**Kick-off: radio-controlled tracked flail mower for steep banks**

Road, waterway and rail contractors still cut their steepest banks with brushcutters, because a ride-on machine puts its driver at risk. We will build them a 50 hp tracked mower with a 1.3 m flail head. The operator works it from up to 100 m away.

**Work**
- Banks up to 55°, in grass and brush. The rotor must deliver 125 N m at its peak.
- Mean ground pressure below 35 kPa, so that wet banks aren't rutted.
- At least 6 km/h between jobs.
- Two hours at full engine load on one filling.
- The head follows ground 80 mm below the tracks and 5° of side tilt, and lifts 200 mm clear for kerbs.
- The mounting also takes other tools, up to 330 kg. One person changes them with hand tools.
- Dry chaff must not stop work through overheating.

**Transport**
- The customer's trailer takes 1.65 m of width, 3.1 m of length and 1.6 t, with the head on.

**Safety and rules**
- EU Stage V emissions.
- No single electrical fault may defeat the stop. A stopped machine holds itself on the bank.
- A roll-over must not crush the fuel tank.

**Business**
- 150 machines a year.
- Works cost of €35,000 with the head, and at most €20,000 for dedicated tooling.

We are a sheet-metal and welding shop with some machining. Our press brake folds 1,250 mm, and our lathe takes 1 m between centres. Engines, hydraulics and radio are bought in.

---

**What 55° asks for**

I start with the slope, because it can rule out a layout. At 1,420 kg the machine weighs 13.9 kN, and 11.4 kN of that pulls straight down a 55° bank. Across the bank it tips about the outer edge of the track lugs. With the tracks 1,060 mm apart between centres and 250 mm wide, that edge lies 636 mm from the middle. The centre of mass may then stand no higher than 636 / tan 55° = 445 mm.

A wider stance would help. At the trailer's 1,650 mm the edge moves out to 806 mm, but the tracks then flatten a strip about 160 mm wide on each side that the head hasn't cut. At 1,310 mm over the belts, the lugs' ground faces stay inside the cut. I drew the narrow stance and put the weight low.

That decides the engine's position. Engine and pumps make a stack 1,120 mm long, and the hull is 584 mm wide inside. Set crosswise, its ends would have to clear the belts, and the engine would rise with them. Lengthwise it drops between the tracks, with the crankshaft at 470 mm. The cooler goes behind it, the oil tank fills the bow, and the head hangs in front.

The belts touch the ground over 975 mm, so the mean pressure is 13.9 kN / (2 × 0.975 × 0.25 m²) = 29 kPa. A 180 mm belt would give 40 kPa.

**Driving and holding the tracks**

Each track has its own closed hydraulic circuit: an 18 cc pump and a two-speed wheel motor of 390/675 cc with a spring-applied brake. A mechanical steering gearbox would need shafts and brakes through the hull, and gears that we don't cut. The belt's pitch radius on the sprocket is 149 mm, so the climb takes 11.4 kN / 2 × 0.149 m = 850 N m a side. The motor is rated at 1,900 N m. At 2,800 rpm the pump gives 50 L/min, which is 7.3 km/h in the fast range before leakage and 4.2 km/h in the slow one.

Belt tension is harder. In reverse, the motor's 3,000 N m peak puts 39.4 kN on the idler. A spring preloaded to resist that would load the bearings with it all day. I use a 50 mm hydraulic cylinder fed at 40 bar, which preloads with 7.9 kN. A check valve locks the oil in, so the idler stands against the peak. A gas spring yields from 205 bar when a stone gets into the belt.

The sprocket's toothed ring is laser-cut from 20 mm wear plate and welded to a drum. A casting would need a pattern. The twelve rollers are turned from C45 and run on sealed bearings behind triple-lip mud seals. The idler's hub is bored after its discs are welded on, because welding would pull a finished bore out of round.

**The head**

Sixteen stations at 80 mm pitch carry two bent flails each, which together form a Y. A pair sweeps 95 mm, so neighbours overlap by 15 mm and the whole rotor sweeps 1,295 mm. The flails are hardened C45, ground on both edges because the rotor runs either way.

A motor in line with the rotor would be simplest. It would stand at least 55 mm further out than a belt guard, though, where stumps would hit it. I set a 30 cc piston motor inboard, above the rotor, and drive through four XPA belts on pulleys of 170 and 150 mm. The rotor turns at nearly 3,000 rpm. At 95 N m it takes 30 kW, and the belts carry 11 kW each.

Our machines shape the rest. The rotor is too long for the lathe, so its stubs are finished first and welded into a cold-drawn tube in a jig. The rotor then goes out for straightening and balancing. The casing is 1,340 mm long and the brake folds 1,250 mm, so it is bent in two halves and butt-welded. The head's hood gets a 35 mm strip at each end for the same reason. A liner inside the casing closes a torque tube from side plate to side plate and takes the wear.

The head rocks 6° each way on a 70 mm pin. Suppose a corner hits a stump while the tracks push with 0.7 of the weight: 9.7 kN on 0.67 m is 6.5 kN m. The pin alone would see about 195 MPa in bending. Of two thrust washers, 110 mm to each side, the one on the struck side takes much of that as plain push. The belt side is heavier by 221 N m, and one spring pulling 1,060 N on 209 mm levels it.

**Lifting and changing tools**

Two arms beside the hull carry the hitch. A 330 kg tool centred on the rotor line needs 330 × 9.81 × 0.969 m = 3,140 N m, plus the arms' own weight. Two 45 mm rams pull on their rod sides. At their shortest lever of 107 mm and 180 bar they give 4,650 N m. The hitch hooks over a 30 mm bar, and two M16 screws lock it. Five flat-face couplings join the hoses, which run to the head in one sleeve.

**Oil, fuel and air on a tilted machine**

The oil strainer lies in the middle of the tank's floor, and the tank has three vents, so that one is in air whichever way the machine leans, up to 55°. A 180 mm opening below lets the welded tank be cleaned.

At full load the engine burns about 36 × 0.25 / 0.84 = 10.7 L/h, so I draw a 29 L fuel tank. It goes outside, on the left flank. A 40 × 40 × 4 tube, bolted to the roll hoop and the middle arch, runs outside it and leads a roll's load into them.

The fan has its own pump and reverses to blow chaff out. A baffle round the core keeps the fan's air from coming back.

**Stopping**

Two relays in series feed every output and the engine's run signal. Each has its own loop through one contact of the stop button and one relay of the receiver. If either drops, the pumps centre, the brakes close and the engine stops. The aerial stands on the cooler guard's roof, with a clear view all round.

**Building it for the money**

The tooling limit rules out moulds for the large covers, and I avoid casting patterns too. Hull, frames and head are mostly laser-cut S355, folded and welded. The hoods are 2 and 3 mm steel sheet, not mouldings, and the controller's case is sintered from nylon powder. Seats that must line up, such as the lift arms' and the float boss's, are bored after welding.

The hull and track frames are welded and painted first. Then come the lift, running gear, engine with pumps, valves and electrics, hoop, cooler and covers. The head is built aside and hitched on, the front hood follows, and the belts go on last with the idlers drawn in. For service the engine hood opens by 90°, and the front hood tips forward off the valves and battery.

**Check against the brief**

The wider, longer tracks and the winch asked for below aren't in the model yet, and they hold up its release.

- **Slope of 55°: not met as drawn, and to be tested once changed.** The 445 mm limit leaves little room. Nose uphill, the machine can rock back from its last roller onto the sprocket, and I haven't shown that it can't tip over backwards from there. Without the head its weight moves further back. Nose downhill with the head or a heavier tool lifted, it could tip forward over the idlers: a centre of mass 445 mm high would have to lie 445 × tan 55° = 636 mm behind their axles, and I haven't shown that either. The tracks must stand wider, within the trailer's 1,650 mm, and reach further back, and forward too if that sum asks for it, all worked out from the weighed centre of mass; that leaves strips uncut and makes turning harder. Grip depends on the 38 mm lugs biting. With the 0.7 that I assume at a stump, they hold only 0.7 × 13.9 kN × cos 55° = 5.6 kN of the 11.4 kN, so a braked winch with an anchored rope must be added, which costs weight and money. The engine supplier must also approve lubrication at this angle.
- **50 hp, Stage V:** the power is just missed, with 36 kW (49 metric hp). The buyer must say whether that will do, or I need an engine of 50 × 0.7355 = 36.8 kW. The bought engine has a particulate filter; its Stage V approval is to be confirmed with the supplier.
- **1.3 m head:** met as a nominal size; the flails sweep 1,295 mm.
- **Rotor peak of 125 N m:** to be tested. The motor gives it at 320 bar, but at full speed it would take 39 kW, more than the engine's 36 kW. The engine may slow at a peak, but three belts would carry only 33 kW. The drive therefore has four, for 4 × 11 = 44 kW, which makes the head 15 mm wider. At the peak the rotor's 28 cc pump takes 28 × 32 / (2π) = 143 N m of the engine's 165 N m, before losses, the fan and the tracks. Whether enough is left must be worked out from the engine's torque curve before the test. Full mowing (30 kW) and a 55° climb at 4.2 km/h (13 kW) together exceed the engine, so the operator has to slow down.
- **Ground pressure:** met as a mean, 29 kPa.
- **Travel speed:** met by calculation, 7.3 km/h before leakage.
- **Two hours' fuel:** met by calculation, about 2.7 h.
- **Ground following:** met. The skids' flat soles reach at least 103 mm below the tracks, and the head tilts 6°.
- **Lift:** met by calculation, with 292 mm under the ground roller when the head is level, rubber flaps aside. With the head tilted by its full 6° and the roller set for the higher cut, the roller's lower end clears about 208 mm. That takes a lift of 21°: at 19° the end would clear only about 180 mm, and the last 2° add 0.8 m × sin 2° = 28 mm. The hitch bar then passes the front hood's hinge lugs by about 7 mm. With the lugs and the hood's nose 12 mm further forward, the bar would run about 5 mm into the lugs.
- **330 kg tool:** the rams lift it by calculation; the linkage's strength is to be tested. The mower head takes about 215 kg of it.
- **Tool change by one person:** to be tested.
- **Trailer:** met on size, 1,503 mm wide and about 2,770 mm long with the head's hood shut. The 1,420 kg is an estimate, to be weighed; the winch and the wider, longer tracks may add no more than 1,600 − 1,420 = 180 kg.
- **Holding itself when stopped:** not met as drawn. Even with the brakes closed, 5.6 kN of grip doesn't hold 11.4 kN. The winch must therefore hold with the power off, and the motors' supplier must confirm a brake torque of at least 960 N m a side, which a machine of the full 1,600 kg would need.
- **Chaff, 100 m radio range, stop circuit and roll-over:** to be tested.
- **Cost and tooling:** not costed. Bought parts, shop hours and the winch have to be priced against the €35,000, and jigs against the €20,000, before release. Plate work, the fixed track gauge and the absence of moulds serve both.
- **150 a year:** the processes suit it; shop hours are not yet planned.

design.py (build123d, millimetres) builds the pieces and their assembly, and ends with product, the parts list, where each made piece names the folder of its shop programs. Its other words: bodies: what moves as one, the first standing still; joins: how the copies of a body hold; joints: a tree, each at 0 in the pose drawn; stops: copies that meet at the end of a range; loops: pins that close a linkage; couples: gears, screws, belts and cables; rolls: how it runs on the floor; springs: their two ends; cables: drawn only; order: each copy with the way it comes from, and how far; show: about six seconds of the product at work; along: threaded on before the wire is fixed; yearly: how many are made in a year; spec: the ratings, loads, sizes and flows of such a product; drives: what moves each axis; tools: tool points with their payload. Part 1 of 6:

FILE: design.py
"""Radio-controlled tracked slope carrier, 50 hp, with a 1.3 m flail head.

x points forward, y to the machine's left, z up. Plates and covers are drawn from the machine's datum
(the floor under the middle of the tracks), round pieces along their own z.
"""

import math
from contextlib import contextmanager
from functools import cache, partial

from build123d import *


# ---------------------------------------------------------------- sizes
# Tracks and running gear
HALF_GAUGE = 530
TRACK_W, CARCASS, LUG_H, HORN_H, LINKS = 250, 20, 38, 22, 47
SPROCKET, SPROCKET_R, SPROCKET_TEETH = (-597, 221), 140, 13  # tooth count
IDLER, IDLER_R, IDLER_TRAVEL = (603, 188), 130, (-55, 25)
ROLLER_R, ROLLER_W, ROLLER_PITCH = 62, 114, 225
LOWER_AXLES = [(-372 + ROLLER_PITCH * k, 120) for k in range(4)]
UPPER_AXLES = [(-299, 446), (248, 369)]
FRAME_IN, FRAME_T, FRAME_TOP, FRAME_LOW = 59, 6, 252, 95
TIE_BARS = [(-286, 113), (165, 113)]
GUIDE_SCREWS = [(419, 110), (521, 110), (583, 110)]
HATCH_SCREWS, HATCH, HATCH_AT = [(-25, 228), (106, 228)], (112, 64), (40, 218)
FORK_H, FORK_NOSE, YOKE_X, TENSION_Z, ABUTMENT_X, ABUTMENT_T = 80, 38, 440, 216, 117, 25
ANCHOR_SCREW, TENSION_PORT, TENSION_TAIL, BLEED_X = (190, TENSION_Z), (24, 15, TENSION_Z), 58, 70
GUIDE_T, ROOF_X, NOSE_ROOF_X, MOTOR_T = 12, (-385, 300), 436, 20
AXLE_HALF = FRAME_IN - 0.25  # room for the coat and the scatter of the welded frame
WHEEL_SEAL, SEAL_RING = (40, 62, 7), (35, 40, 10)
ROLLER_BEARING, IDLER_BEARING = (35, 62, 14), (35, 62, 20)  # 6007 and 3007
GROOVE = (11, 35, 38)  # a roller's grooves: from, to and radius
AXLE_THREAD, TIE_THREAD = (30, 38), (22, 28)  # tapped and drilled depth
HUB_PCD, HUB_PILOT, HUB_FACE, DRUM_TUBE = 140, 92, 77, (219, 8)  # five-stud wheel hub
DISC_T, NUT_SEAT, STUD_PITCH = 15, 22, 1.5
MOTOR_PCD, MOTOR_PILOT = 216, 186

# Hull
HULL_W, HULL_T, FLOOR_Z, HULL_TOP = 298, 6, 180, 635
TAIL_X, BACK_X, KINK_X, NOSE_X, NOSE_W, NOSE_TOP = -690, -590, 190, 765, 196, 550
TAPER = math.degrees(math.atan2(HULL_W - NOSE_W, NOSE_X - KINK_X))
MEMBERS, MEMBER = (-300, 110), (100, 60, 5)
FLOOR_DRAIN, FLOOR_DRAINS = 20, [(x, y) for x in (-560, 185) for y in (-260, 260)]
TANK_X, TANK_Z, RISER_X, TANK_TOP = 215, 330, 578, 545  # 50 litres of oil
FILTER_AT, FILTER_PCD, FILTER_SEAT = (665, -20), 90, 12
SUCTION, DRAINS, REAR_DRAINS = (520, 150), [(440, -150), (400, -190)], [(s * 140, 290) for s in (-1, 1)]
PUMP_DRAIN, PUMP_DRAIN_R = (370, -172), 90  # the nipple for the pumps' case drain, and the bend of its hose
VENTS, REAR_VENT = [(650, -170), (650, 170)], (0, 304)  # on 55 degrees any way, one of the three is in air
BUFFER_X, SUCTION_TUBE, SUCTION_Z, ELBOW_R, STRAINER = 410, (48.3, 2.6), 238, 57, (86, 140)
CLEAN_OUT, CLEAN_OUT_D, CLEAN_OUT_RING, CLEAN_OUT_PCD, CLEAN_OUT_GAP = (SUCTION[0], 0), 180, (240, 12), 214, 2.4
BOW_SCREWS = [(398, 475), (398, 535), (555, 535)]
SIDE_SCREWS = [(-485, 512), (72, 545), (-485, 428), (72, 428)]
FLANK_SCREWS = [(x, z) for z in (575, 615) for x in (-384, -274)]
COVER_SCREWS = [(-170, 612), (72, 662)]  # the rear one lies below the fuel tank
ARCH_X, ARCH, ARCH_W, ARCH_TOP, ARCH_FOOT, ARCH_R = 123, (30, 50, 3), 303, 1002, 460, 125
HOOP_FOOT, HOOP_LEAN, HOOP, HOOP_W, HOOP_H, HOOP_R = (-594, 612), 15, (40, 60, 3), 342, 500, 130
POST_X, POST, POST_LOW = -541, 70, 330
POST_SECTION = (POST, POST, 4)
LEDGE_Z, DECK_T = 560, 8
DECK_SCREWS = [(250, 245), (540, 190)]

# Engine and pumps
CRANK_Z, BELL_X, BELL_PCD, BELL_BORE, COIL_Z = 470, 30, 360, 324, 510
MOUNTS = [(x, y) for x in (-440, 20) for y in (-238, 238)]
MOUNT_Z, MOUNT_H, TAIL_PIPE = 350, 45, (20, 770)
SAE_B_PILOT, SAE_B_BOLTS = 101.6, 146  # SAE J744 B, two-bolt

# Hoods and guards
SKIN, NOSE_T, SHOULDER_R, SLOT_W = 2, 3, 135, 10
HOOD_HINGE, HINGE_Y, HINGE_LIFT = (-200, 1031), 115, 6
HINGE_HOLES = [(26, -17), (26, 17)]
COVER_SLOPE, HOOD_SLOPE, HOOD_L, HOOD_DEPTH, HOOD_OPEN = 5, 8, 460, 195, 90
NOSE_HINGE, NOSE_HINGE_Y, NOSE_OPEN = (733, 578), 100, 59  # far enough back for the raised hitch bar
BONNET_X, BONNET_TOP, BONNET_SLOPE, BONNET_R = 170, 984, 19, 130
STAY_FOOT, STAY_HEAD, STAY_Y = (490, 655), (710, 690), 60
GUARD_W, GUARD_T, GUARD_SLOPE = 385, 3, 5
GUARD_TOP, GUARD_HEEL, GUARD_KEEL = (-1003, 1080), (-960, 528), (-782, 497)
GUARD_BOLT, GUARD_RIB_Y, BAR = (-775, 1108), 186, (25, 2)
GUARD_SCREWS = [(y, 600) for y in (-240, -80, 80, 240)]
KEEL_DRAIN, KEEL_DRAINS = 10, [(20, y) for y in (-360, 0, 360)]
GRILLE_SCREWS = (45, 210, 375)
SHELF_Z, COOLER_X, FAN_Z = 560, (-845, -750), 805
COOLER_SCREWS = [(x, y) for x in (-865, -730) for y in (-335, 335)]
CORE_W, CORE_TOP, BAFFLE_X, BAFFLE_GAP, SEAL_LOW = 320, 1030, -840, 6, SHELF_Z + 8
BAFFLE_PORT, BAFFLE_PORTS = 30, [(358, 650), (358, 735), (358, 780), (250, 1066)]  # the fan's two hoses and its lead; stop button and aerial
FLANK_Y, FLANK_T, BOX_Y, BOX_TOP, BOX_LOW, BOX_SPLIT = 308, 6, 480, 920, 665, -302
FLANK_OUT = FLANK_Y + FLANK_T
FILTER_AXIS, INTAKE, BOX_STAY_H, KNOB_AT = (-390, 785), (-434, -380), 285, (-77, -343, 800)
FUEL_X, FUEL_Y, FUEL_Z, FUEL_T = (-560, -80), 555, (645, 915), 3  # 29 litres
RAIL, RAIL_X, RAIL_AT, RAIL_TILT, RAIL_PLATE = (40, 40, 4), (-632, 142), (556, 894), 35, 10  # the tank's guard
RAIL_SCREWS, TANK_STAY = [(410, 790), (410, 850)], (497, 938)

# Lift and hitch
LIFT_PIVOT, LIFT_Y, LIFT_RANGE = (340, 305), 335, (-8, 21)
RAM_FOOT, RAM_HEAD = (285, 440), (660, 345)
LIFT_PIN, LIFT_GAP, LIFT_PLATE, ARM_T, KEEPER = 25, 54, 10, 20, 23
ARM_SEAT, ROD_SEAT, ARM_BOSS_L = 32, 30, LIFT_GAP - 1
HITCH_BAR, HITCH_LOCK, HITCH_X, HITCH_T = (845, 400), (835, 240), 872, 12
CHEEK_Y, CHEEK_T, HITCH_EYE_Y = 347, 15, -166
HITCH_BAR_D, SPRING_POST_D, PIN_FLANGE = 30, 28, 6
ROD_THREAD, RELIEF, ROD_HEAD, ROD_FLATS = 30, (5, 16.4), (36, 8), 30
FLOAT_Z, FLOAT_RANGE, FLOAT_THREAD, PEG_Y, PEG_D = 314, 6, (30, 36), 110, 40
FLOAT_D, FLOAT_SEAT, FLOAT_PLAY, COLLAR, THRUST_WASHER = 70, 80, 0.2, (60.3, 10), (40.3, 62, 3)
HITCH_TUBE, BOSS_D, WEB_X, WEB_T = (40, 40, 4), 96, 1012, 10
SPRING_X, SPRING_TOP, SPRING_LOW = 1010, (205, 435), (475, 275)
BULKHEAD_X = 300
COUPLINGS = [(-352, 678, 42), (-312, 652, 42), (-352, 617, 32), (-312, 594, 32), (-352, 572, 32)]
PORT_THREADS = {42: ("G3/4", 26.44, 1.814, 27), 32: ("G3/8", 16.66, 1.337, 17)}  # ISO 228: name, diameter, pitch and the bulkhead's hole
ELBOW_REACH, ELBOW_LEG, PIPE_D, PIPE_R = {42: 68, 32: 42}, 18, 20, 60

# Flail head
HEAD_W, SIDE_T, CASING_T, CASING_R = 670, 8, 4, 8
ROTOR, ROTOR_TUBE, ROTOR_L = (1302, 186), (114.3, 6.35), 1300
ROTOR_BEARING, HOUSING_PCD, HOUSING_PILOT, HOUSING_FLANGE = (40, 80, 23), 124, 98, 12  # 22208
STATIONS, STATION_PITCH, FLAIL_R, FLAIL_T, LUG_T = 16, 80, 80, 5, 10
WEIGHT, WEIGHT_OUT = (10, 15, 120), (26, 42)  # height, thickness and degrees; beyond the last station
BELT_CENTRES, BELT_ANGLE, PULLEYS, BELT_Y = 278.5, 126, (150, 170), -732.5  # XPA 1060
PULLEY_IN, PULLEY_HUB, BELT_TRAVEL = 700, 45, (-15, 20)
GUARD_L, GUARD_R, GUARD_DEPTH, POST_THREAD = 295, 100, 93, (20, 25)
LOUVRE, LOUVRES, LID_T, LID_R = (120, 20, 7), [s * (38 + 28 * k) for s in (-1, 1) for k in range(4)], 3, GUARD_R - 1
GUARD_HOLES = [(11, 0), (16, -GUARD_L / 2), (9, -220), (9, 220)]  # for the screw, for the grease gun, and two drains
GREASE_WAY, GREASE_Y, GREASE_D, FREE_END = (10, 66), 677, 3, 2
SLOT_SCREWS, ROLLER_SHIM = [(1342, 64), (1342, 104)], 2.5
CASING = [(1040, 178), (1190, 350), (1355, 350), (1426, 314)]
FLAP_SCREWS = [HEAD_W / 4 * (k - 3.5) for k in range(8)]
GROUND_ROLLER, ROLLER_TUBE, GROUND_L = (1110, 50.8), (101.6, 4), 1300
GROUND_SEAT, GROUND_CUP, GROUND_SPIGOT, CUP_WEB = -17, 60, 15, (-26, -34)
BRACKET_SCREWS = [(1198, 86), (1258, 76)]
SKID_SCREWS, SKID_STEP = [(1074, 64), (1606, 146)], 2.6
SKID, SKID_W = [(1030, 66), (1105, 0), (1345, 0), (1520, 48), (1665, 160)], 44
VISOR_HINGE, VISOR_LUGS, VISOR_CLOSE = (1486, 338), (-620, -215, 215, 620), 85
VISOR, VISOR_W = [(1523, 339), (1480, 402), (1458, 535), (1476, 580), (1540, 590)], 655
VISOR_R, VISOR_SEAM = 6, 620
VISOR_RAM = ((1058, 428), (1418, 392))
TOWER_X, TOWER_TOP, TOWER_SLOPE = 962, 392, 7.5
TOWER_W, TOWER_SPLAY, TOWER_LOW, TOWER_TIP, TOWER_T = 150, 26.3, 240, 1225, 6
LINER_R, LINER_FACETS, LINER_LEG = 170, (110, 135, 160), 56  # about the rotor
LINER_RIB_Y, LINER_RIB_T = 250, 8
LIP, LIP_Z, HINGE_PIN, RAM_PIN = (40, 4), 296, (12.2, 18, 11), (16.2, 20, 32)

# Type plates
TYPE_PLATE, PLATE_PIN, PLATE_ON_PEAK, PLATE_ON_TOWER = (130, 60, 1), 3, (-316, 317), (225, -48)
PLATE_HOLES = [(u, v) for u in (-60, 60) for v in (-25, 25)]

S235, S355, DC01, C45 = "mild steel S235", "structural steel S355", "steel DC01", "steel C45"
GREY, ORANGE, BLACK, ZINC, RUBBER = "#3f4346 paint", "#f28200 paint", "#222224 paint", "zinc steel", "black rubber"
X, Y, Z, SIDES = Vector(1, 0, 0), Vector(0, 1, 0), Vector(0, 0, 1), (-1, 1)
HAND = {-1: "Right", 1: "Left"}
CUT = Mode.SUBTRACT
TIGHT = 0.0075  # on the radius: the bearing ring that turns is so much tight (m5, M7), the one that stands so much loose (g6, H7)
BORE_STOCK = 0.4  # on the radius: left in a bore that is finished after welding
CLEARANCE = {5: 5.5, 6: 6.6, 8: 9, 10: 11, 12: 13.5, 14: 15.5, 16: 17.5, 20: 21}
TAP_DRILL = {6: 5, 8: 6.8, 10: 8.5, 12: 10.2, 16: 14, 20: 17.5}
PITCH = {5: 0.8, 6: 1, 8: 1.25, 10: 1.5, 12: 1.75, 14: 2, 16: 2, 20: 2.5}


# ---------------------------------------------------------------- drawing aids
def polar(centre, radius, angle):
    return (centre[0] + radius * math.cos(math.radians(angle)), centre[1] + radius * math.sin(math.radians(angle)))


def circle_of(centre, pcd, count, start=0):
    return [polar(centre, pcd / 2, start + 360 * k / count) for k in range(count)]


def heading(a, b):
    return math.degrees(math.atan2(b[1] - a[1], b[0] - a[0]))


def beside(a, b, along, left=0):
    """The point so far along the line from a to b, and so far to its left."""
    return polar(polar(a, along, heading(a, b)), left, heading(a, b) + 90)


def meet(start, angle, a, b):
    """Where a line that leaves start at this angle crosses the line through a and b."""
    way = heading(a, b)
    return polar(start, math.dist(start, a) * math.sin(math.radians(way - heading(start, a))) / math.sin(math.radians(way - angle)), angle)


def turned(point, centre, angle):
    return polar(centre, math.dist(point, centre), heading(centre, point) + angle)


def xz(point, y=0):
    return Vector(point[0], y, point[1])


def frame(origin, z=Z, x=None):
    return Plane(origin=origin, z_dir=z, x_dir=x)


def at(origin, z=Z, x=None):
    return frame(origin, z, x).location


def face_of(a, b):
    """The plane across the machine through a and b: x runs from a to b, the normal lies to its left."""
    return frame(xz(a), xz(beside(a, b, 0, 1)) - xz(a), xz(b) - xz(a))


def swing(centre, angle):
    return Pos(xz(centre)) * Rot(0, angle, 0) * Pos(-xz(centre))


def moved(place, point):
    return (place * Pos(point)).position


def outline(points, mode=Mode.ADD):
    """A polygon; a third number rounds that corner, or chamfers it if negative."""
    edges, ends = [], []
    for k, point in enumerate(points):
        before, corner, after = (Vector(*p[:2]) for p in (points[k - 1], point, points[(k + 1) % len(points)]))
        size, u, v = point[2] if len(point) > 2 else 0, (before - corner).normalized(), (after - corner).normalized()
        half = math.acos(u.dot(v)) / 2
        back = size / math.tan(half) if size > 0 else -size
        ends.append((corner + u * back, corner + v * back))
        if size > 0:
            edges.append(Edge.make_three_point_arc(ends[-1][0], corner + (u + v).normalized() * (size / math.sin(half) - size), ends[-1][1]))
        elif size:
            edges.append(Edge.make_line(*ends[-1]))
    edges += [Edge.make_line(ends[k - 1][1], ends[k][0]) for k in range(len(ends)) if (ends[k - 1][1] - ends[k][0]).length > 1e-6]
    add(Face(Wire.combine(edges)[0]), mode=mode)


def strip(points, thickness, radius, mode=Mode.ADD):
    """The section of a bent sheet that lies to the left of the points; radius is inside each bend."""
    near, far = [points[0]], [beside(points[0], points[1], 0, thickness)]
    for a, b, c in zip(points, points[1:], points[2:]):
        turn, r = (heading(b, c) - heading(a, b) + 180) % 360 - 180, b[2] if len(b) > 2 else radius
        near.append((*b[:2], r + thickness * (turn > 0)))
        far.append((*beside(b, c, thickness * math.tan(math.radians(turn / 2)), thickness), r + thickness * (turn < 0)))
    outline(near + [points[-1], beside(points[-1], points[-2], 0, -thickness)] + far[::-1], mode)


def band(circles, grow=0):
    """The edges of a taut band round circles (u, v, r) that are listed anticlockwise."""
    ways = [heading(a, b) - math.degrees(math.acos((a[2] - b[2]) / math.dist(a[:2], b[:2]))) for a, b in zip(circles, circles[1:] + circles[:1])]
    edges = []
    for k, (a, b) in enumerate(zip(circles, circles[1:] + circles[:1])):
        if a[2] + grow:
            sweep_angle = (ways[k] - ways[k - 1]) % 360
            edges.append(Edge.make_three_point_arc(*(polar(a, a[2] + grow, ways[k - 1] + sweep_angle * f) for f in (0, 0.5, 1))))
        edges.append(Edge.make_line(polar(a, a[2] + grow, ways[k]), polar(b, b[2] + grow, ways[k])))
    return edges


def wrap(circles, grow=0, mode=Mode.ADD):
    add(Face(Wire(band(circles, grow))), mode=mode)


def discs(d, points, mode=Mode.ADD):
    with Locations(*points):
        Circle(d / 2, mode=mode)


holes = partial(discs, mode=CUT)


def slots(width, lines, mode=CUT):
    add([Face(Wire(band([(*a, width / 2), (*b, width / 2)]))) for a, b in lines], mode=mode)


def hatching(u0, u1, top, low, lean, pitch):
    """Slanted slots that fill a band from u0 to u1; each runs lean further on at its lower end."""
    lines = []
    for k in range(-6, 40):
        start = u0 + k * pitch
        f0, f1 = max(0, (u0 - start) / lean), min(1, (u1 - start) / lean)
        if f1 - f0 > 0.25:
            lines.append([(start + lean * f, top + (low - top) * f) for f in (f0, f1)])
    return lines


def block(xs, ys, zs, edge=0, mode=Mode.ADD):
    solid = Solid.make_box(*(max(s) - min(s) for s in (xs, ys, zs)), Plane((min(xs), min(ys), min(zs))))
    add(solid.fillet(edge, solid.edges()) if edge else solid, mode=mode)


def rod(a, b, d, mode=Mode.ADD):
    a, b = Vector(a), Vector(b)
    add(Solid.make_cylinder(d / 2, (b - a).length, frame(a, b - a)), mode=mode)


def rods(d, points, way, mode=Mode.ADD):
    add([Solid.make_cylinder(d / 2, way.length, frame(p, way)) for p in points], mode=mode)


def drill(d, points, way):
    rods(d, points, way, CUT)


def tapped(d, point, way, depth, drilled):
    drill(d, [point], way * depth)
    drill(TAP_DRILL[d], [point], way * drilled)


def hexagon(a, b, flats, mode=Mode.ADD):
    a, b = Vector(a), Vector(b)
    corners = [frame(a, b - a).from_local_coords(p) for p in circle_of((0, 0), flats / math.cos(math.pi / 6), 6)]
    add(Solid.extrude(Face(Wire.make_polygon(corners)), b - a), mode=mode)


def sheet_over(faces, thickness):
    """Sheet of one thickness laid on the outside of these faces; its edges are square, as the laser leaves them."""
    faces = list(faces)
    add(Solid.thicken(Shell(faces) if len(faces) > 1 else faces[0], thickness))


def normal(face):
    return face.normal_at(0.5, 0.5)


def hollow_section(w, h, wall):
    RectangleRounded(w, h, 2 * wall)
    RectangleRounded(w - 2 * wall, h - 2 * wall, wall, mode=CUT)


def thread(d, start, end, male=False, pitch=None):
    return {"male": male, "d": d, "pitch": pitch or PITCH.get(d, 1.5), "from": list(Vector(start)), "to": list(Vector(end))}


PIECES, MAKERS = {}, {}


def made(name, material, finish, **more):
    def listed(make):
        PIECES[name], MAKERS[name] = {"folder": name.lower().replace(" ", "_").replace("-", "_"), "material": material, "finish": finish, **more}, make
        return make
    return listed


def bought(name, sold_as, finish=None, **more):
    def listed(make):
        PIECES[name], MAKERS[name] = {"bought": sold_as, **({"finish": finish} if finish else {}), **more}, make
        return make
    return listed


def mirrored(piece):
    with BuildPart() as part:
        add(piece)
        mirror(about=Plane.XZ, mode=Mode.REPLACE)
    return part.part


# ---------------------------------------------------------------- standard parts
HEX = {6: (10, 4), 8: (13, 5.3), 10: (16, 6.4), 12: (18, 7.5), 14: (21, 8.8), 16: (24, 10), 20: (30, 12.5)}
NUT_H = {5: 4.7, 6: 5.2, 8: 6.8, 10: 8.4, 12: 10.8, 14: 12.8, 16: 14.8, 20: 18}
SCREWS = {"Hex screw": "ISO4017", "Cap screw": "ISO4762", "Button screw": "ISO7380"}


def make_screw(kind, d, length):
    with BuildPart() as part:
        if kind == "Hex screw":
            flats, high = HEX[d]
            with BuildSketch(Plane.XZ):
                outline([(0, 0), (flats * 0.6, 0), (flats * 0.6, high - flats * 0.08), (flats * 0.46, high), (0, high)])
            revolve(axis=Axis.Z)
            hexagon((0, 0, 0), (0, 0, high), flats, Mode.INTERSECT)
        else:
            high, r = (d, 0.75 * d + 0.5 * (d < 12)) if kind == "Cap screw" else (0.55 * d, 0.875 * d)
            with BuildSketch(Plane.XZ):
                outline([(0, 0), (r, 0), (r, high, 0.1 * d if kind == "Cap screw" else 0.45 * d), (0, high)])
            revolve(axis=Axis.Z)
            hexagon((0, 0, high * 0.45), (0, 0, high), d * (0.83 if kind == "Cap screw" else 0.64), CUT)
        with BuildSketch(Plane.XZ):
            outline([(0, 0), (0, -length), (d / 2, -length, -0.6), (d / 2, 0)])
        revolve(axis=Axis.Z)
    return part.part


def make_nut(d, high, locking):
    with BuildPart() as part:
        hexagon((0, 0, 0), (0, 0, high), HEX[d][0])
        if locking:
            rod((0, 0, high), (0, 0, high + 0.3 * d), HEX[d][0] * 0.92)
        drill(d, [(0, 0, 0)], Z * 2 * d)
    return part.part


def make_panel_nut(d, flats, high):
    with BuildPart() as part:
        hexagon((0, 0, 0), (0, 0, high), flats)
        drill(d, [(0, 0, 0)], Z * high)
    return part.part


def make_ring(bore, outside, width):
    with BuildPart() as part:
        with BuildSketch():
            Circle(outside / 2)
            Circle(bore / 2, mode=CUT)
        extrude(amount=width)
    return part.part


def make_bore_circlip(groove, inside, thickness):
    with BuildPart() as part:
        with BuildSketch():
            Circle(groove / 2)
            Circle(inside / 2, mode=CUT)
            Rectangle(groove, 16, align=(Align.MIN, Align.CENTER), mode=CUT)
        extrude(amount=thickness)
    return part.part


def make_nipple_valve():
    with BuildPart() as part:
        with BuildSketch(Plane.XZ):
            outline([(0, -5.5), (4, -5.5, -0.6), (4, 0), (2.2, 0), (2.2, 6), (3.25, 7.5), (3.25, 9), (2, 10.5), (0, 10.5)])
        revolve(axis=Axis.Z)
        hexagon((0, 0, 0), (0, 0, 3), 9)
    return part.part


bought("Grease nipple", "grease nipple DIN 71412 A, M8", ZINC, threads=[thread(8, (0, 0, 0), (0, 0, -5.5), True)])(make_nipple_valve)
bought("Bleed valve", "hydraulic bleed valve M8", ZINC, threads=[thread(8, (0, 0, 0), (0, 0, -5.5), True)])(make_nipple_valve)


@bought("Set screw M6x20", "ISO4026 M6x20")
def make_set_screw():
    with BuildPart() as part:
        rod((0, 0, 0), (0, 0, -20), 6)
        hexagon((0, 0, 0), (0, 0, -3.5), 3, CUT)
    return part.part


def bearing(name, sold_as, sizes, split, grams):
    bore, outside, width = sizes
    bought(f"{name} inner", sold_as, "steel", grams=grams * 0.35)(partial(make_ring, bore, split, width))
    bought(f"{name} outer", sold_as, "steel", grams=grams * 0.65)(partial(make_ring, split + 0.6, outside, width))


def make_barrel(outside, bore, rod_d, start, length, eye_d, eye_w, pin):
    """A cylinder's barrel along z, from the middle of its foot eye, with a port at each end."""
    with BuildPart() as part:
        rod((0, 0, start), (0, 0, start + length), outside)
        rod((0, -eye_w / 2, 0), (0, eye_w / 2, 0), eye_d)
        rod((0, 0, 0), (0, 0, start), min(eye_d, eye_w) * 0.7)
        if outside > 30:
            rods(20, [(0, 0, start + 16), (0, 0, start + length - 16)], X * -(outside / 2 + 12))
        rod((0, 0, start + bore[1]), (0, 0, start + bore[2]), bore[0], CUT)
        rod((0, 0, start + bore[2]), (0, 0, start + length), rod_d + 0.1, CUT)
        drill(pin + 0.1, [(0, -eye_w, 0)], Y * 2 * eye_w)
    return part.part


def make_piston_rod(bore, rod_d, length, eye_d, eye_w, pin, fork=0):
    """The rod with its piston, 20 long, along -z from the middle of its eye."""
    with BuildPart() as part:
        rod((0, 0, -length), (0, 0, 20 - length), bore - 0.1)
        rod((0, 0, -length), (0, 0, 0), rod_d)
        rod((0, -eye_w / 2, 0), (0, eye_w / 2, 0), eye_d)
        if fork:
            block((-eye_d / 2, eye_d / 2), (-eye_w / 2, eye_w / 2), (-66, 0))
            block((-eye_d, eye_d), (-fork / 2, fork / 2), (-52, eye_d), mode=CUT)
        drill(pin + 0.1, [(0, -eye_w, 0)], Y * 2 * eye_w)
    return part.part


# ---------------------------------------------------------------- running gear
TRACK_WHEELS = [(*SPROCKET, SPROCKET_R), (*LOWER_AXLES[0], ROLLER_R), (*IDLER, IDLER_R), (*UPPER_AXLES[1], ROLLER_R), (*UPPER_AXLES[0], ROLLER_R)]
CORD = 9  # the pitch line lies this far inside the carcass


@cache
def track_path():
    return Wire(band(TRACK_WHEELS, CORD))


def on_track(distance, out=0, along=0):
    """A point of the belt, from its pitch line."""
    path = track_path()
    point, way = path.position_at(distance / path.length % 1), path.tangent_at(distance / path.length % 1)
    return (point.X + way.X * along + way.Y * out, point.Y + way.Y * along - way.X * out)


def track_block(sections):
    """A lug, horn or window through sections (y, distance, low, high, low width, high width)."""
    corners = [[xz(on_track(s, out, w / 2), y) for out, w in ((low, -w0), (low, w0), (high, w1), (high, -w1))] for y, s, low, high, w0, w1 in sections]
    return Solid.make_loft([Wire.make_polygon(c) for c in corners], ruled=True)


@bought("Track", f"rubber track {TRACK_W}x72x{LINKS} with high lugs and steel cores", "#3b3a38 rubber", material="rubber", grams=62000)
def make_track():  # drawn taut: the 22 mm that its top run takes up in sag are left out
    pitch, half, base = track_path().length / LINKS, TRACK_W / 2, CARCASS - CORD
    with BuildPart() as part:
        with BuildSketch(Plane.XZ):
            wrap(TRACK_WHEELS, CARCASS)
        extrude(amount=half, both=True)
        for y, grow in ((-half, 11), (-66, 0), (66, 0), (half, 11)):
            with BuildSketch(Plane.XZ.offset(y)):
                wrap(TRACK_WHEELS, grow)
        loft(ruled=True, mode=CUT)
        lug = ((half - 1, 0, 6, 36, 20), (106, -3, LUG_H, 36, 10), (68, -16, LUG_H, 34, 10), (34, -36, LUG_H, 34, 12), (14, -50, LUG_H, 40, 22))
        add([track_block([(s * y, (k + 0.25 * s) * pitch + lead, base - 5, base + high, w0, w1) for y, lead, high, w0, w1 in lug]) for k in range(LINKS) for s in SIDES])
        add([track_block([(s * y, (k + 0.5) * pitch, -CORD - HORN_H, 3 - CORD, 14, 28) for y in (14, 31)]) for k in range(LINKS) for s in SIDES])
        add([track_block([(y, k * pitch, -CORD - 8, base + 6, 42, 36) for y in (-12, 12)]) for k in range(LINKS)], mode=CUT)
    return part.part


def frame_plate():
    outline([(-445, FRAME_LOW, 30), (615, FRAME_LOW, 10), (657, 125, 10), (657, 243, 10), (612, 281, 10), (378, 281, 5), (370, FRAME_TOP), (-400, FRAME_TOP), (-400, 215, 10), (-445, 180, 30)])
    holes(CLEARANCE[20], LOWER_AXLES)
    holes(CLEARANCE[12], TIE_BARS)
    holes(CLEARANCE[10], GUIDE_SCREWS)


@made("Frame outer plate", S355, GREY)
def make_frame_outer_plate():
    with BuildPart() as part:
        with BuildSketch(Plane.XZ):
            frame_plate()
            holes(6, HATCH_SCREWS)
            holes(9, [(454, 114)])
            with Locations(HATCH_AT):
                RectangleRounded(HATCH[0] - 18, HATCH[1] - 18, 16, mode=CUT)
        extrude(amount=FRAME_T / 2, both=True)
    return part.part


@made("Frame inner plate", S355, GREY)
def make_frame_inner_plate():
    with BuildPart() as part:
        with BuildSketch(Plane.XZ):
            frame_plate()
            holes(CLEARANCE[12], [ANCHOR_SCREW])
            holes(TENSION_PORT[0], [TENSION_PORT[1:]])  # for the tensioner's hose
        extrude(amount=FRAME_T / 2, both=True)
    return part.part


@made("Rear peak", S355, GREY)
def make_rear_peak():
    x, z = UPPER_AXLES[0]
    with BuildPart() as part:
        with BuildSketch(Plane.XZ):
            outline([(-400, FRAME_TOP), (-135, FRAME_TOP), (-231, 385, 80), (x + 26, z + 26, 25), (x - 26, z + 26, 25), (-360, 428, 60), (-458, 382, 5)])
            holes(CLEARANCE[20], [(x, z)])
            holes(PLATE_PIN, [(PLATE_ON_PEAK[0] + u, PLATE_ON_PEAK[1] + v) for u, v in PLATE_HOLES])
        extrude(amount=FRAME_T / 2, both=True)
    return part.part


@made("Front peak", S355, GREY)
def make_front_peak():
    x, z = UPPER_AXLES[1]
    with BuildPart() as part:
        with BuildSketch(Plane.XZ):
            outline([(167, FRAME_TOP), (369, FRAME_TOP), (369, 281), (312, 325, 80), (x + 26, z + 26, 25), (x - 26, z + 26, 25)])
            holes(CLEARANCE[20], [(x, z)])
        extrude(amount=FRAME_T / 2, both=True)
    return part.part


@made("Frame roof", S355, GREY)
def make_frame_roof():
    with BuildPart() as part:
        with BuildSketch(Plane.YZ.offset(ROOF_X[0])):
            strip([(FRAME_IN, 248), (30, 277), (-30, 277), (-FRAME_IN, 248)], 4, 8)
        extrude(amount=ROOF_X[1] - ROOF_X[0])
    return part.part


@made("Abutment", S355, GREY)
def make_abutment():
    with BuildPart() as part:
        with BuildSketch(Plane.YZ.offset(ABUTMENT_X)):
            outline([(-FRAME_IN, 180), (FRAME_IN, 180), (FRAME_IN, 241), (45, 255), (-45, 255), (-FRAME_IN, 241)])
            holes(30, [(0, TENSION_Z)])
        extrude(amount=ABUTMENT_T)
    return part.part


@made("Upper guide", S355, GREY)
def make_upper_guide():  # it is also the rib that carries the idler's side load back to the nose roof
    low = IDLER[1] + FORK_H / 2 + 0.5
    with BuildPart() as part:
        with BuildSketch(Plane.XZ):
            outline([(ROOF_X[1], low), (645, low, -3), (645, low + 16), (608, 277), (ROOF_X[1], 277)])
        extrude(amount=GUIDE_T / 2, both=True)
    return part.part


@made("Nose roof", S355, GREY)
def make_nose_roof():  # boxes the two upper guides together, up to the drawn-in idler
    with BuildPart() as part:
        with BuildSketch(Plane.XY.offset(263)):
            with Locations((ROOF_X[1], 0)):
                Rectangle(NOSE_ROOF_X - ROOF_X[1], 2 * (FRAME_IN - GUIDE_T), align=(Align.MIN, Align.CENTER))
        extrude(amount=8)
    return part.part


@made("Lower guide", S355, GREY)
def make_lower_guide():
    top = IDLER[1] - FORK_H / 2 - 0.5
    with BuildPart() as part:
        with BuildSketch(Plane.XZ):
            outline([(378, 96), (494, 96), (494, 66, 5), (612, 66, 5), (612, 96), (645, 122), (645, top, -3), (378, top)])
            holes(CLEARANCE[10], GUIDE_SCREWS[:1])
            holes(10, GUIDE_SCREWS[1:])
            slots(12, [((514, 85), (592, 85))])
        extrude(amount=GUIDE_T / 2, both=True)
    return part.part


@made("Lashing eye", S355, GREY)
def make_lashing_eye():
    with BuildPart() as part:
        with BuildSketch():
            outline([(-45, 0), (45, 0), (38, 46, 34), (-38, 46, 34)])
            slots(22, [((-12, 22), (12, 22))])
        extrude(amount=5, both=True)
    return part.part


@made("Frame hatch", S235, GREY)
def make_frame_hatch():
    with BuildPart() as part:
        with BuildSketch(Plane.XZ):
            with Locations(HATCH_AT):
                RectangleRounded(*HATCH, 24)
            slots(24, [HATCH_SCREWS], Mode.ADD)
            holes(CLEARANCE[6], HATCH_SCREWS)
        extrude(amount=1.5, both=True)
    return part.part


@made("Motor plate", S355, GREY)
def make_motor_plate():  # it laps the frame's inner plate up to the cross member
    toe = MEMBERS[0] - MEMBER[0] / 2 - 8
    with BuildPart() as part:
        with BuildSketch(Plane.XZ):
            wrap([(*SPROCKET, 128), (toe, 172, 8), (toe, 250, 8), (POST_X + 32, POST_LOW + 34, 8), (POST_X - 28, POST_LOW + 34, 8)])
            holes(MOTOR_PILOT + 0.5, [SPROCKET])
            holes(12, circle_of(SPROCKET, MOTOR_PCD, 6))
        extrude(amount=MOTOR_T / 2, both=True)
    return part.part


WHEEL_MOTOR = "two-speed radial piston wheel motor 390/675 cc, 320 bar, with spring brake, taper roller bearings and face seal"


@bought("Track motor", WHEEL_MOTOR, BLACK, grams=31000)
def make_track_motor():  # z points outward from the belt's middle
    seat = -FRAME_IN - FRAME_T
    with BuildPart() as part:
        with BuildSketch(Plane.XZ):
            outline([(0, -205), (70, -205, 8), (70, -175), (MOTOR_PILOT / 2, -175, 6), (MOTOR_PILOT / 2, seat), (122, seat), (122, seat + 14, -1), (88, seat + 14), (70, 60, -2), (30.1, 60), (30.1, -40), (0, -40)])
        revolve(axis=Axis.Z)
        drill(CLEARANCE[12], [(*p, seat) for p in circle_of((0, 0), MOTOR_PCD, 6)], Z * 14)
        rods(24, [(0, y, -190) for y in (-38, 0, 38)], X * 76)  # both working lines and the brake
        rods(12, [(0, y, -190) for y in (-60, 60)], X * 62)  # case drain and speed pilot
    return part.part


@bought("Track motor hub", WHEEL_MOTOR, BLACK, grams=7000, threads=[thread(14, (*p, HUB_FACE + 8), (*p, HUB_FACE + 35), True, STUD_PITCH) for p in circle_of((0, 0), HUB_PCD, 5)])
def make_track_motor_hub():
    with BuildPart() as part:
        with BuildSketch(Plane.XZ):
            outline([(0, -39.9), (30, -39.9), (30, 60.1), (88, 60.1), (88, HUB_FACE, -1), (HUB_PILOT / 2, HUB_FACE), (HUB_PILOT / 2, HUB_FACE + 9, -1), (10, HUB_FACE + 9), (6, HUB_FACE + 4), (0, HUB_FACE + 4)])
        revolve(axis=Axis.Z)
        rods(14, [(*p, HUB_FACE) for p in circle_of((0, 0), HUB_PCD, 5)], Z * 35)
    return part.part


@made("Sprocket ring", "wear steel 450 HB", GREY)
def make_sprocket_ring():
    with BuildPart() as part:
        with BuildSketch():
            Circle(SPROCKET_R)
            with PolarLocations(SPROCKET_R, SPROCKET_TEETH):
                outline([(-3, -16), (17, -7, 4), (17, 7, 4), (-3, 16)])
            Circle(96, mode=CUT)
        extrude(amount=10, both=True)
    return part.part


@made("Sprocket drum", S355, GREY)
def make_sprocket_drum():
    return make_ring(DRUM_TUBE[0] - 2 * DRUM_TUBE[1], DRUM_TUBE[0], HUB_FACE - 10)


def sprocket_blank():
    return make_ring(HUB_PILOT + 0.5, 214, DISC_T)


@made("Sprocket disc", S355, GREY)
def make_sprocket_disc():  # its seats and its face to the hub stay bare
    with BuildPart() as part:
        add(sprocket_blank())
        with Locations(*[(*p, DISC_T) for p in circle_of((0, 0), HUB_PCD, 5)]):
            CounterSinkHole(CLEARANCE[14] / 2, NUT_SEAT / 2, depth=DISC_T, counter_sink_angle=90)
    return part.part


@bought("Wheel nut", "conical wheel nut M14x1.5, 90 degrees, class 10", ZINC, threads=[thread(14, (0, 0, -3), (0, 0, 15), pitch=STUD_PITCH)])
def make_wheel_nut():  # at 180 N m each clamps with 75 kN: the five hold 3900 N m by friction, and their cones leave no play
    with BuildPart() as part:
        add(Solid.make_cone(NUT_SEAT / 2 - 3, NUT_SEAT / 2, 3, Plane((0, 0, -3))))
        rod((0, 0, 0), (0, 0, 2), NUT_SEAT)
        hexagon((0, 0, 2), (0, 0, 15), 22)
        drill(14, [(0, 0, -3)], Z * 18)
    return part.part


bearing("Roller bearing", "ball bearing 6007-2RS C3, 35x62x14", ROLLER_BEARING, 44, 155)
bearing("Idler bearing", "double-row ball bearing 3007-2RS C3, 35x62x20", IDLER_BEARING, 44, 250)


# Each stands behind a triple-lip seal on a hardened ring
bought("Wheel seal", "triple-lip mud seal 40x62x7", RUBBER, material="rubber NBR")(partial(make_ring, *WHEEL_SEAL))
bought("Seal ring", "hardened spacer ring 35x40x10", "steel")(partial(make_ring, *SEAL_RING))
ROLLER_SEAT, IDLER_SEAT, WHEEL_SEAT = AXLE_HALF - SEAL_RING[2] - ROLLER_BEARING[2], 15, WHEEL_SEAL[1] - 2 * TIGHT


def bearing_bore(half, deep):
    """The bore of a wheel with a bearing and a seal at each end, from +z to -z."""
    seat = WHEEL_SEAT / 2
    return [(seat, half, -1), (seat, deep), (28, deep), (28, -deep), (seat, -deep), (seat, -half, -1)]


@made("Track roller", C45, BLACK)
def make_track_roller():  # triple flange: the belt's horns run in the two grooves
    half = ROLLER_W / 2
    rim = [(ROLLER_R, half, -2), (ROLLER_R, GROOVE[1]), (GROOVE[2], GROOVE[1]), (GROOVE[2], GROOVE[0]), (ROLLER_R, GROOVE[0])]
    with BuildPart() as part:
        with BuildSketch(Plane.XZ):
            outline([(p[0], -p[1], *p[2:]) for p in rim] + rim[::-1] + bearing_bore(half, ROLLER_SEAT))
        revolve(axis=Axis.Z)
    return part.part


@made("Roller axle", C45, ZINC)
def make_roller_axle():
    r, shoulder = ROLLER_BEARING[0] / 2 - TIGHT, ROLLER_SEAT
    with BuildPart() as part:
        with BuildSketch(Plane.XZ):
            outline([(0, -AXLE_HALF), (r, -AXLE_HALF, -1), (r, -shoulder), (20.5, -shoulder), (20.5, shoulder), (r, shoulder), (r, AXLE_HALF, -1), (0, AXLE_HALF)])
        revolve(axis=Axis.Z)
        for s in SIDES:
            tapped(20, (0, 0, s * AXLE_HALF), Z * -s, *AXLE_THREAD)
    return part.part


bought("Axle washer", "heavy washer DIN 7349 21x44x8", ZINC)(partial(make_ring, 21, 44, 8))


def tie(half, d):
    with BuildPart() as part:
        with BuildSketch(Plane.XZ):
            outline([(0, -half), (12, -half, -1), (12, half, -1), (0, half)])
        revolve(axis=Axis.Z)
        for s in SIDES:
            tapped(d, (0, 0, s * half), Z * -s, *TIE_THREAD)
    return part.part


@made("Tie bar", S235, ZINC)
def make_tie_bar():
    return tie(AXLE_HALF, 12)


@made("Nose tie bar", S235, ZINC)
def make_nose_tie_bar():  # between the lower guides
    return tie(AXLE_HALF - GUIDE_T, 10)


IDLER_HALF, IDLER_HUB_D, IDLER_GROOVE = 43, 84, (2.15, 65)  # DIN 472


@made("Idler hub", S355, BLACK)
def make_idler_hub(stock=0):  # bored through in one pass once the discs are welded on; each bearing stops on a circlip
    seat, groove, far = WHEEL_SEAT / 2 - stock, IDLER_GROOVE[1] / 2, IDLER_SEAT - IDLER_GROOVE[0]
    half = [(IDLER_HUB_D / 2, IDLER_HALF, -1), (seat, IDLER_HALF, -1 - stock), (seat, IDLER_SEAT), (groove, IDLER_SEAT), (groove, far), (seat, far)]
    with BuildPart() as part:
        with BuildSketch(Plane.XZ):
            outline(half + [(p[0], -p[1], *p[2:]) for p in half[::-1]])
        revolve(axis=Axis.Z)
    return part.part


bought("Idler circlip", "circlip DIN 472 62x2", "blackened steel", material="spring steel", flexible=True)(partial(make_bore_circlip, IDLER_GROOVE[1], 55, 2))


def idler_disc(thickness):
    with BuildPart() as part:
        with BuildSketch():
            Circle(IDLER_R)
            Circle(IDLER_HUB_D / 2 + 0.15, mode=CUT)
            holes(44, circle_of((0, 0), 170, 6))
        extrude(amount=thickness / 2, both=True)
    return part.part


@made("Idler middle disc", S355, BLACK)
def make_idler_middle_disc():
    return idler_disc(20)


@made("Idler side disc", S355, BLACK)
def make_idler_side_disc():
    return idler_disc(8)


@made("Idler axle", C45, ZINC)
def make_idler_axle():  # it slides through rings and bearings, and a set screw in each cheek holds it
    r = IDLER_BEARING[0] / 2 - TIGHT
    with BuildPart() as part:
        with BuildSketch(Plane.XZ):
            outline([(0, -58), (r, -58, -1.5), (r, 58, -1.5), (0, 58)])
        revolve(axis=Axis.Z)
    return part.part


bought("Idler spacer", "inner ring IR 35x40x30", "steel")(partial(make_ring, *SEAL_RING[:2], 2 * IDLER_SEAT))


def cheek_blank():
    low, top = IDLER[1] - FORK_H / 2, IDLER[1] + FORK_H / 2
    with BuildPart() as part:
        with BuildSketch(Plane.XZ):
            outline([(YOKE_X, low, -4), (IDLER[0] + FORK_NOSE, low, 15), (IDLER[0] + FORK_NOSE, top, 15), (YOKE_X, top, -4)])
            holes(IDLER_BEARING[0] + 0.3, [IDLER])
        extrude(amount=GUIDE_T / 2, both=True)
    return part.part


@made("Fork cheek", S355, GREY)
def make_fork_cheek():
    with BuildPart() as part:
        add(cheek_blank())
        drill(6, [xz(IDLER)], X * FORK_NOSE)
    return part.part


@made("Fork yoke", S355, GREY)
def make_fork_yoke():
    with BuildPart() as part:
        with BuildSketch(Plane.YZ.offset(YOKE_X)):
            outline([(-46, 158), (46, 158), (46, 220), (24, 242), (-24, 242), (-46, 220)])
            holes(CLEARANCE[12], [(0, TENSION_Z)])
        extrude(amount=20)
    return part.part


TENSIONER = "single-acting track tension cylinder 50x80, 250 bar, with a recoil gas spring charged to 205 bar"
PISTON_X = (290, 310)


@bought("Tension cylinder", TENSIONER, BLACK, grams=4700, threads=[thread(12, xz(ANCHOR_SCREW, s * AXLE_HALF), xz(ANCHOR_SCREW, s * (AXLE_HALF - 22))) for s in SIDES] + [thread(8, (BLEED_X, s * 10, TENSION_Z), (BLEED_X, s * 2, TENSION_Z)) for s in SIDES])
def make_tension_cylinder():  # its tail brings the hose's port and the bleed valve through the abutment, behind the hatch
    with BuildPart() as part:
        rod((ABUTMENT_X + ABUTMENT_T, 0, TENSION_Z), (370, 0, TENSION_Z), 60)
        block((TENSION_TAIL, ABUTMENT_X + ABUTMENT_T), (-10, 10), (TENSION_Z - 10, TENSION_Z + 10))
        rod(xz(ANCHOR_SCREW, -AXLE_HALF), xz(ANCHOR_SCREW, AXLE_HALF), 24)
        rod(*[(x + travel, 0, TENSION_Z) for x, travel in zip(PISTON_X, IDLER_TRAVEL)], 50, CUT)
        rod((PISTON_X[1], 0, TENSION_Z), (370, 0, TENSION_Z), 32.1, CUT)
        for s in SIDES:
            drill(12, [xz(ANCHOR_SCREW, s * AXLE_HALF)], Y * -s * 22)
            drill(8, [(BLEED_X, s * 10, TENSION_Z)], Y * -s * 8)
    return part.part


@bought("Tension rod", TENSIONER, "chrome", grams=1000, threads=[thread(12, (YOKE_X, 0, TENSION_Z), (YOKE_X - 24, 0, TENSION_Z))])
def make_tension_rod():
    with BuildPart() as part:
        rod(*[(x, 0, TENSION_Z) for x in PISTON_X], 49.9)
        rod((PISTON_X[1], 0, TENSION_Z), (YOKE_X, 0, TENSION_Z), 32)
        drill(12, [(YOKE_X, 0, TENSION_Z)], X * -24)
    return part.part


# ---------------------------------------------------------------- hull
HULL_IN = HULL_W - HULL_T
HOOP_FRAME = frame(xz(HOOP_FOOT), xz(polar((0, 0), 1, 90 + HOOP_LEAN)), xz(polar((0, 0), 1, HOOP_LEAN)))
BACK_WALL = [(BACK_X, FLOOR_Z + HULL_T), (BACK_X, 480), (TAIL_X, 545), (TAIL_X, HULL_TOP)]


def hull_width(x):
    return HULL_W - (x - KINK_X) * math.tan(math.radians(TAPER))


def on_bow(side, x, z, out=0):
    """The plane of the hull's tapered side at x, z; its normal points outward."""
    way = Vector(math.sin(math.radians(TAPER)), side * math.cos(math.radians(TAPER)), 0)
    return frame(Vector(x, side * (hull_width(x) - HULL_T + HULL_T / abs(way.Y)), z) + way * out, way, Z)


def hull_plan(start):
    nose = NOSE_X - HULL_T
    half = [(start, HULL_IN), (KINK_X, HULL_IN, 14), (nose, hull_width(nose) - HULL_T, 54)]
    outline([(p[0], -p[1], *p[2:]) for p in half] + half[::-1])


BULKHEAD_SCREWS = [(350, 517), (350, 573)]
LATCH_SCREWS = [(175, 590), (175, 620)]
TANK_PLUGS = [(672, 462), (672, 414), (672, 200)]  # two for the oil level
PIPE_WINDOW, HOSE_HOLE, HOSE_WINDOW = ((246, 496), (76, 92)), (38, 342, 474), ((-437, 237), (106, 74))

@cache
def hull_side():
    """The right side, from the tail round to the middle of the nose."""
    ear_x, ear_z = COVER_SCREWS[1]
    ear = [(ear_x + 20, HULL_TOP), (ear_x + 20, ear_z + 16, 10), (ear_x - 20, ear_z + 16, 10), (ear_x - 20, HULL_TOP)]
    notch = [(ARCH_X + 25, HULL_TOP), (ARCH_X + 25, ARCH_FOOT), (ARCH_X - 25, ARCH_FOOT), (ARCH_X - 25, HULL_TOP)]
    with BuildPart() as room:
        with BuildSketch():
            hull_plan(TAIL_X - 10)
        extrude(amount=800)
        with BuildSketch(Plane.XZ):
            outline([(BACK_X, FLOOR_Z), (800, FLOOR_Z), (800, NOSE_TOP), (700, NOSE_TOP), (KINK_X + 5, HULL_TOP), *notch, *ear, *BACK_WALL[:0:-1]])
        extrude(amount=400, mode=Mode.INTERSECT)
    with BuildPart() as part:
        sheet_over([f for f in room.faces() if abs(normal(f).Z) < 0.01 and (normal(f).Y < -0.1 or f.center().X > NOSE_X - 10)], HULL_T)
        with BuildSketch(Plane.XZ.offset(HULL_IN)):
            with Locations(*[(x, FLOOR_Z + HULL_T + MEMBER[1] / 2 + 0.25) for x in MEMBERS]):
                RectangleRounded(MEMBER[0] + 0.5, MEMBER[1] + 0.5, 2 * MEMBER[2])
            outline([(-460, 435, 20), (45, 435, 20), (45, 535, 20), (-460, 510, 20)])  # service window
            discs(6, SIDE_SCREWS + COVER_SCREWS + LATCH_SCREWS)
            discs(CLEARANCE[10], FLANK_SCREWS)
            with Locations(HOSE_WINDOW[0]):
                RectangleRounded(*HOSE_WINDOW[1], 20)
        extrude(amount=HULL_T, mode=CUT)
        for d, x, z in [(CLEARANCE[10], *p) for p in BULKHEAD_SCREWS + TANK_PLUGS] + [(6, *p) for p in BOW_SCREWS] + [HOSE_HOLE]:
            plane = on_bow(-1, x, z, 1)
            drill(d, [plane.origin], plane.z_dir * -9)
        for centre, (wide, high) in (PIPE_WINDOW, ((478, 495), (124, 52))):  # the second reaches the pumps' coils
            with BuildSketch(on_bow(-1, *centre, 1)):
                RectangleRounded(high, wide, 20)
            extrude(amount=-9, mode=CUT)
    return part.part


@made("Right hull side", S355, GREY)
def make_right_hull_side():
    return hull_side()


@made("Left hull side", S355, GREY)
def make_left_hull_side():
    return mirrored(hull_side())


DECK_WINDOW, DECK_WINDOWS, RACK_PORT = (216, 56), [(290, -160), (290, -8)], (50, 235, 630)


def make_grommet(w, h, plate):  # z points out of the plate's face
    with BuildPart() as part:
        for grow, z, deep, mode in ((6, 2, 2, Mode.ADD), (0, 0, plate, Mode.ADD), (6, -plate, 2, Mode.ADD), (-4, 2, plate + 4, CUT)):
            with BuildSketch(Plane.XY.offset(z)):
                Circle((w + grow) / 2) if w == h else RectangleRounded(w + grow, h + grow, 20 + grow / 2)
            extrude(amount=-deep, mode=mode)
    return part.part


for size in [(d, d, HULL_T) for d, x, z in (HOSE_HOLE, TENSION_PORT, RACK_PORT)] + [(*PIPE_WINDOW[1], HULL_T), (*HOSE_WINDOW[1], HULL_T), (*DECK_WINDOW, DECK_T), (BAFFLE_PORT, BAFFLE_PORT, SKIN)]:
    bought(f"Grommet {size[0]} mm", f"rubber grommet for an opening of {size[0]}x{size[1]} in {size[2]} mm plate", RUBBER, material="rubber EPDM")(partial(make_grommet, *size))


@made("Hull floor", S355, GREY)
def make_hull_floor():
    with BuildPart() as part:
        with BuildSketch(Plane.XY.offset(FLOOR_Z)):
            hull_plan(BACK_X)
            holes(70, [(-180, 0)])  # under the sump's drain plug
            holes(FLOOR_DRAIN, FLOOR_DRAINS)  # for water in the bays that the cross members shut off
            holes(CLEAN_OUT_D, [CLEAN_OUT])
        extrude(amount=HULL_T)
    return part.part


@made("Hull back", S355, GREY)
def make_hull_back():
    with BuildPart() as part:
        with BuildSketch(Plane.XZ):
            strip(BACK_WALL[::-1], HULL_T, 14)
        extrude(amount=HULL_IN, both=True)
        drill(CLEARANCE[10], [(TAIL_X, y, z) for y, z in GUARD_SCREWS], X * HULL_T)
    return part.part


MEMBER_L = 2 * (HALF_GAUGE - FRAME_IN - FRAME_T)


@made("Cross member", S355, GREY)
def make_cross_member():
    with BuildPart() as part:
        with BuildSketch():
            hollow_section(*MEMBER)
        extrude(amount=MEMBER_L / 2, both=True)
    return part.part


@made("Oil tank top", S355, GREY)
def make_oil_tank_top():  # closes the bow as the oil tank
    low = FLOOR_Z + HULL_T
    with BuildPart() as room:
        with BuildSketch():
            hull_plan(0)
        extrude(amount=800)
        with BuildSketch(Plane.XZ):
            outline([(TANK_X, low), (800, low), (800, TANK_TOP), (RISER_X, TANK_TOP, 8), (RISER_X, TANK_Z, 12), (TANK_X, TANK_Z, 8)])
        extrude(amount=400, both=True, mode=Mode.INTERSECT)
    with BuildPart() as part:
        sheet_over([f for f in room.faces() if normal(f).Z > 0.1 or normal(f).X < -0.9], 4)
        drill(62, [(*FILTER_AT, TANK_TOP)], Z * 4)
        drill(NIPPLES["Suction"][0], [(*SUCTION, TANK_Z)], Z * 4)
        drill(NIPPLES["Pump drain"][0], [(*PUMP_DRAIN, TANK_Z)], Z * 4)
        drill(NIPPLES["Drain"][0], [(*p, TANK_Z) for p in DRAINS], Z * 4)
        drill(NIPPLES["Drain"][0], [(TANK_X, *p) for p in (*REAR_DRAINS, REAR_VENT)], X * -4)
        drill(NIPPLES["Drain"][0], [(*p, TANK_TOP) for p in VENTS], Z * 4)
    return part.part


@made("Suction tube", S235, "steel")
def make_suction_tube():  # from under the nipple down to the elbow
    return make_ring(SUCTION_TUBE[0] - 2 * SUCTION_TUBE[1], SUCTION_TUBE[0], TANK_Z - SUCTION_Z - ELBOW_R)


G_1_5, SUCTION_THREAD = (47.8, 2.309), 20  # ISO 228, G1 1/2


@bought("Suction elbow", "steel weld elbow 48.3x2.6, 90 degrees, with a G1 1/2 male end", "steel", material=S235, threads=[thread(G_1_5[0], (0, 0, 0), (0, 0, SUCTION_THREAD), True, G_1_5[1])])
def make_suction_elbow():  # z along its thread, x toward its other end
    bore = SUCTION_TUBE[0] - 2 * SUCTION_TUBE[1]
    with BuildPart() as part:
        with BuildSketch():
            Circle(SUCTION_TUBE[0] / 2)
            Circle(bore / 2, mode=CUT)
        revolve(axis=Axis((ELBOW_R, 0, 0), -Y), revolution_arc=90)
        add(make_ring(40, G_1_5[0], SUCTION_THREAD))
    return part.part


@bought("Suction strainer", "suction strainer G1 1/2, 125 micron, 90 l/min, with bypass valve", "stainless steel", grams=450, threads=[thread(G_1_5[0], (0, 0, 0), (0, 0, SUCTION_THREAD), pitch=G_1_5[1])])
def make_suction_strainer():  # it lies in the middle of the floor, which stays under oil on 55 degrees any way
    d, length = STRAINER
    with BuildPart() as part:
        hexagon((0, 0, 0), (0, 0, 14), 60)
        rod((0, 0, 14), (0, 0, length), d)
        drill(G_1_5[0], [(0, 0, 0)], Z * (SUCTION_THREAD + 4))
        rod((0, 0, SUCTION_THREAD + 4), (0, 0, length - 4), d - 8, CUT)
        with BuildSketch(Plane.XZ):  # its pleated mesh is drawn as open windows
            with Locations((0, (length + SUCTION_THREAD) / 2)):
                RectangleRounded(48, length - 44, 6)
        extrude(amount=d, both=True, mode=CUT)
    return part.part


CLEAN_OUT_SCREWS = circle_of((0, 0), CLEAN_OUT_PCD, 12, 15)


def clean_out_plate(bore, hole, thickness):
    with BuildPart() as part:
        with BuildSketch():
            Circle(CLEAN_OUT_RING[0] / 2)
            holes(hole, CLEAN_OUT_SCREWS)
            holes(bore, [(0, 0)])
        extrude(amount=thickness)
    return part.part
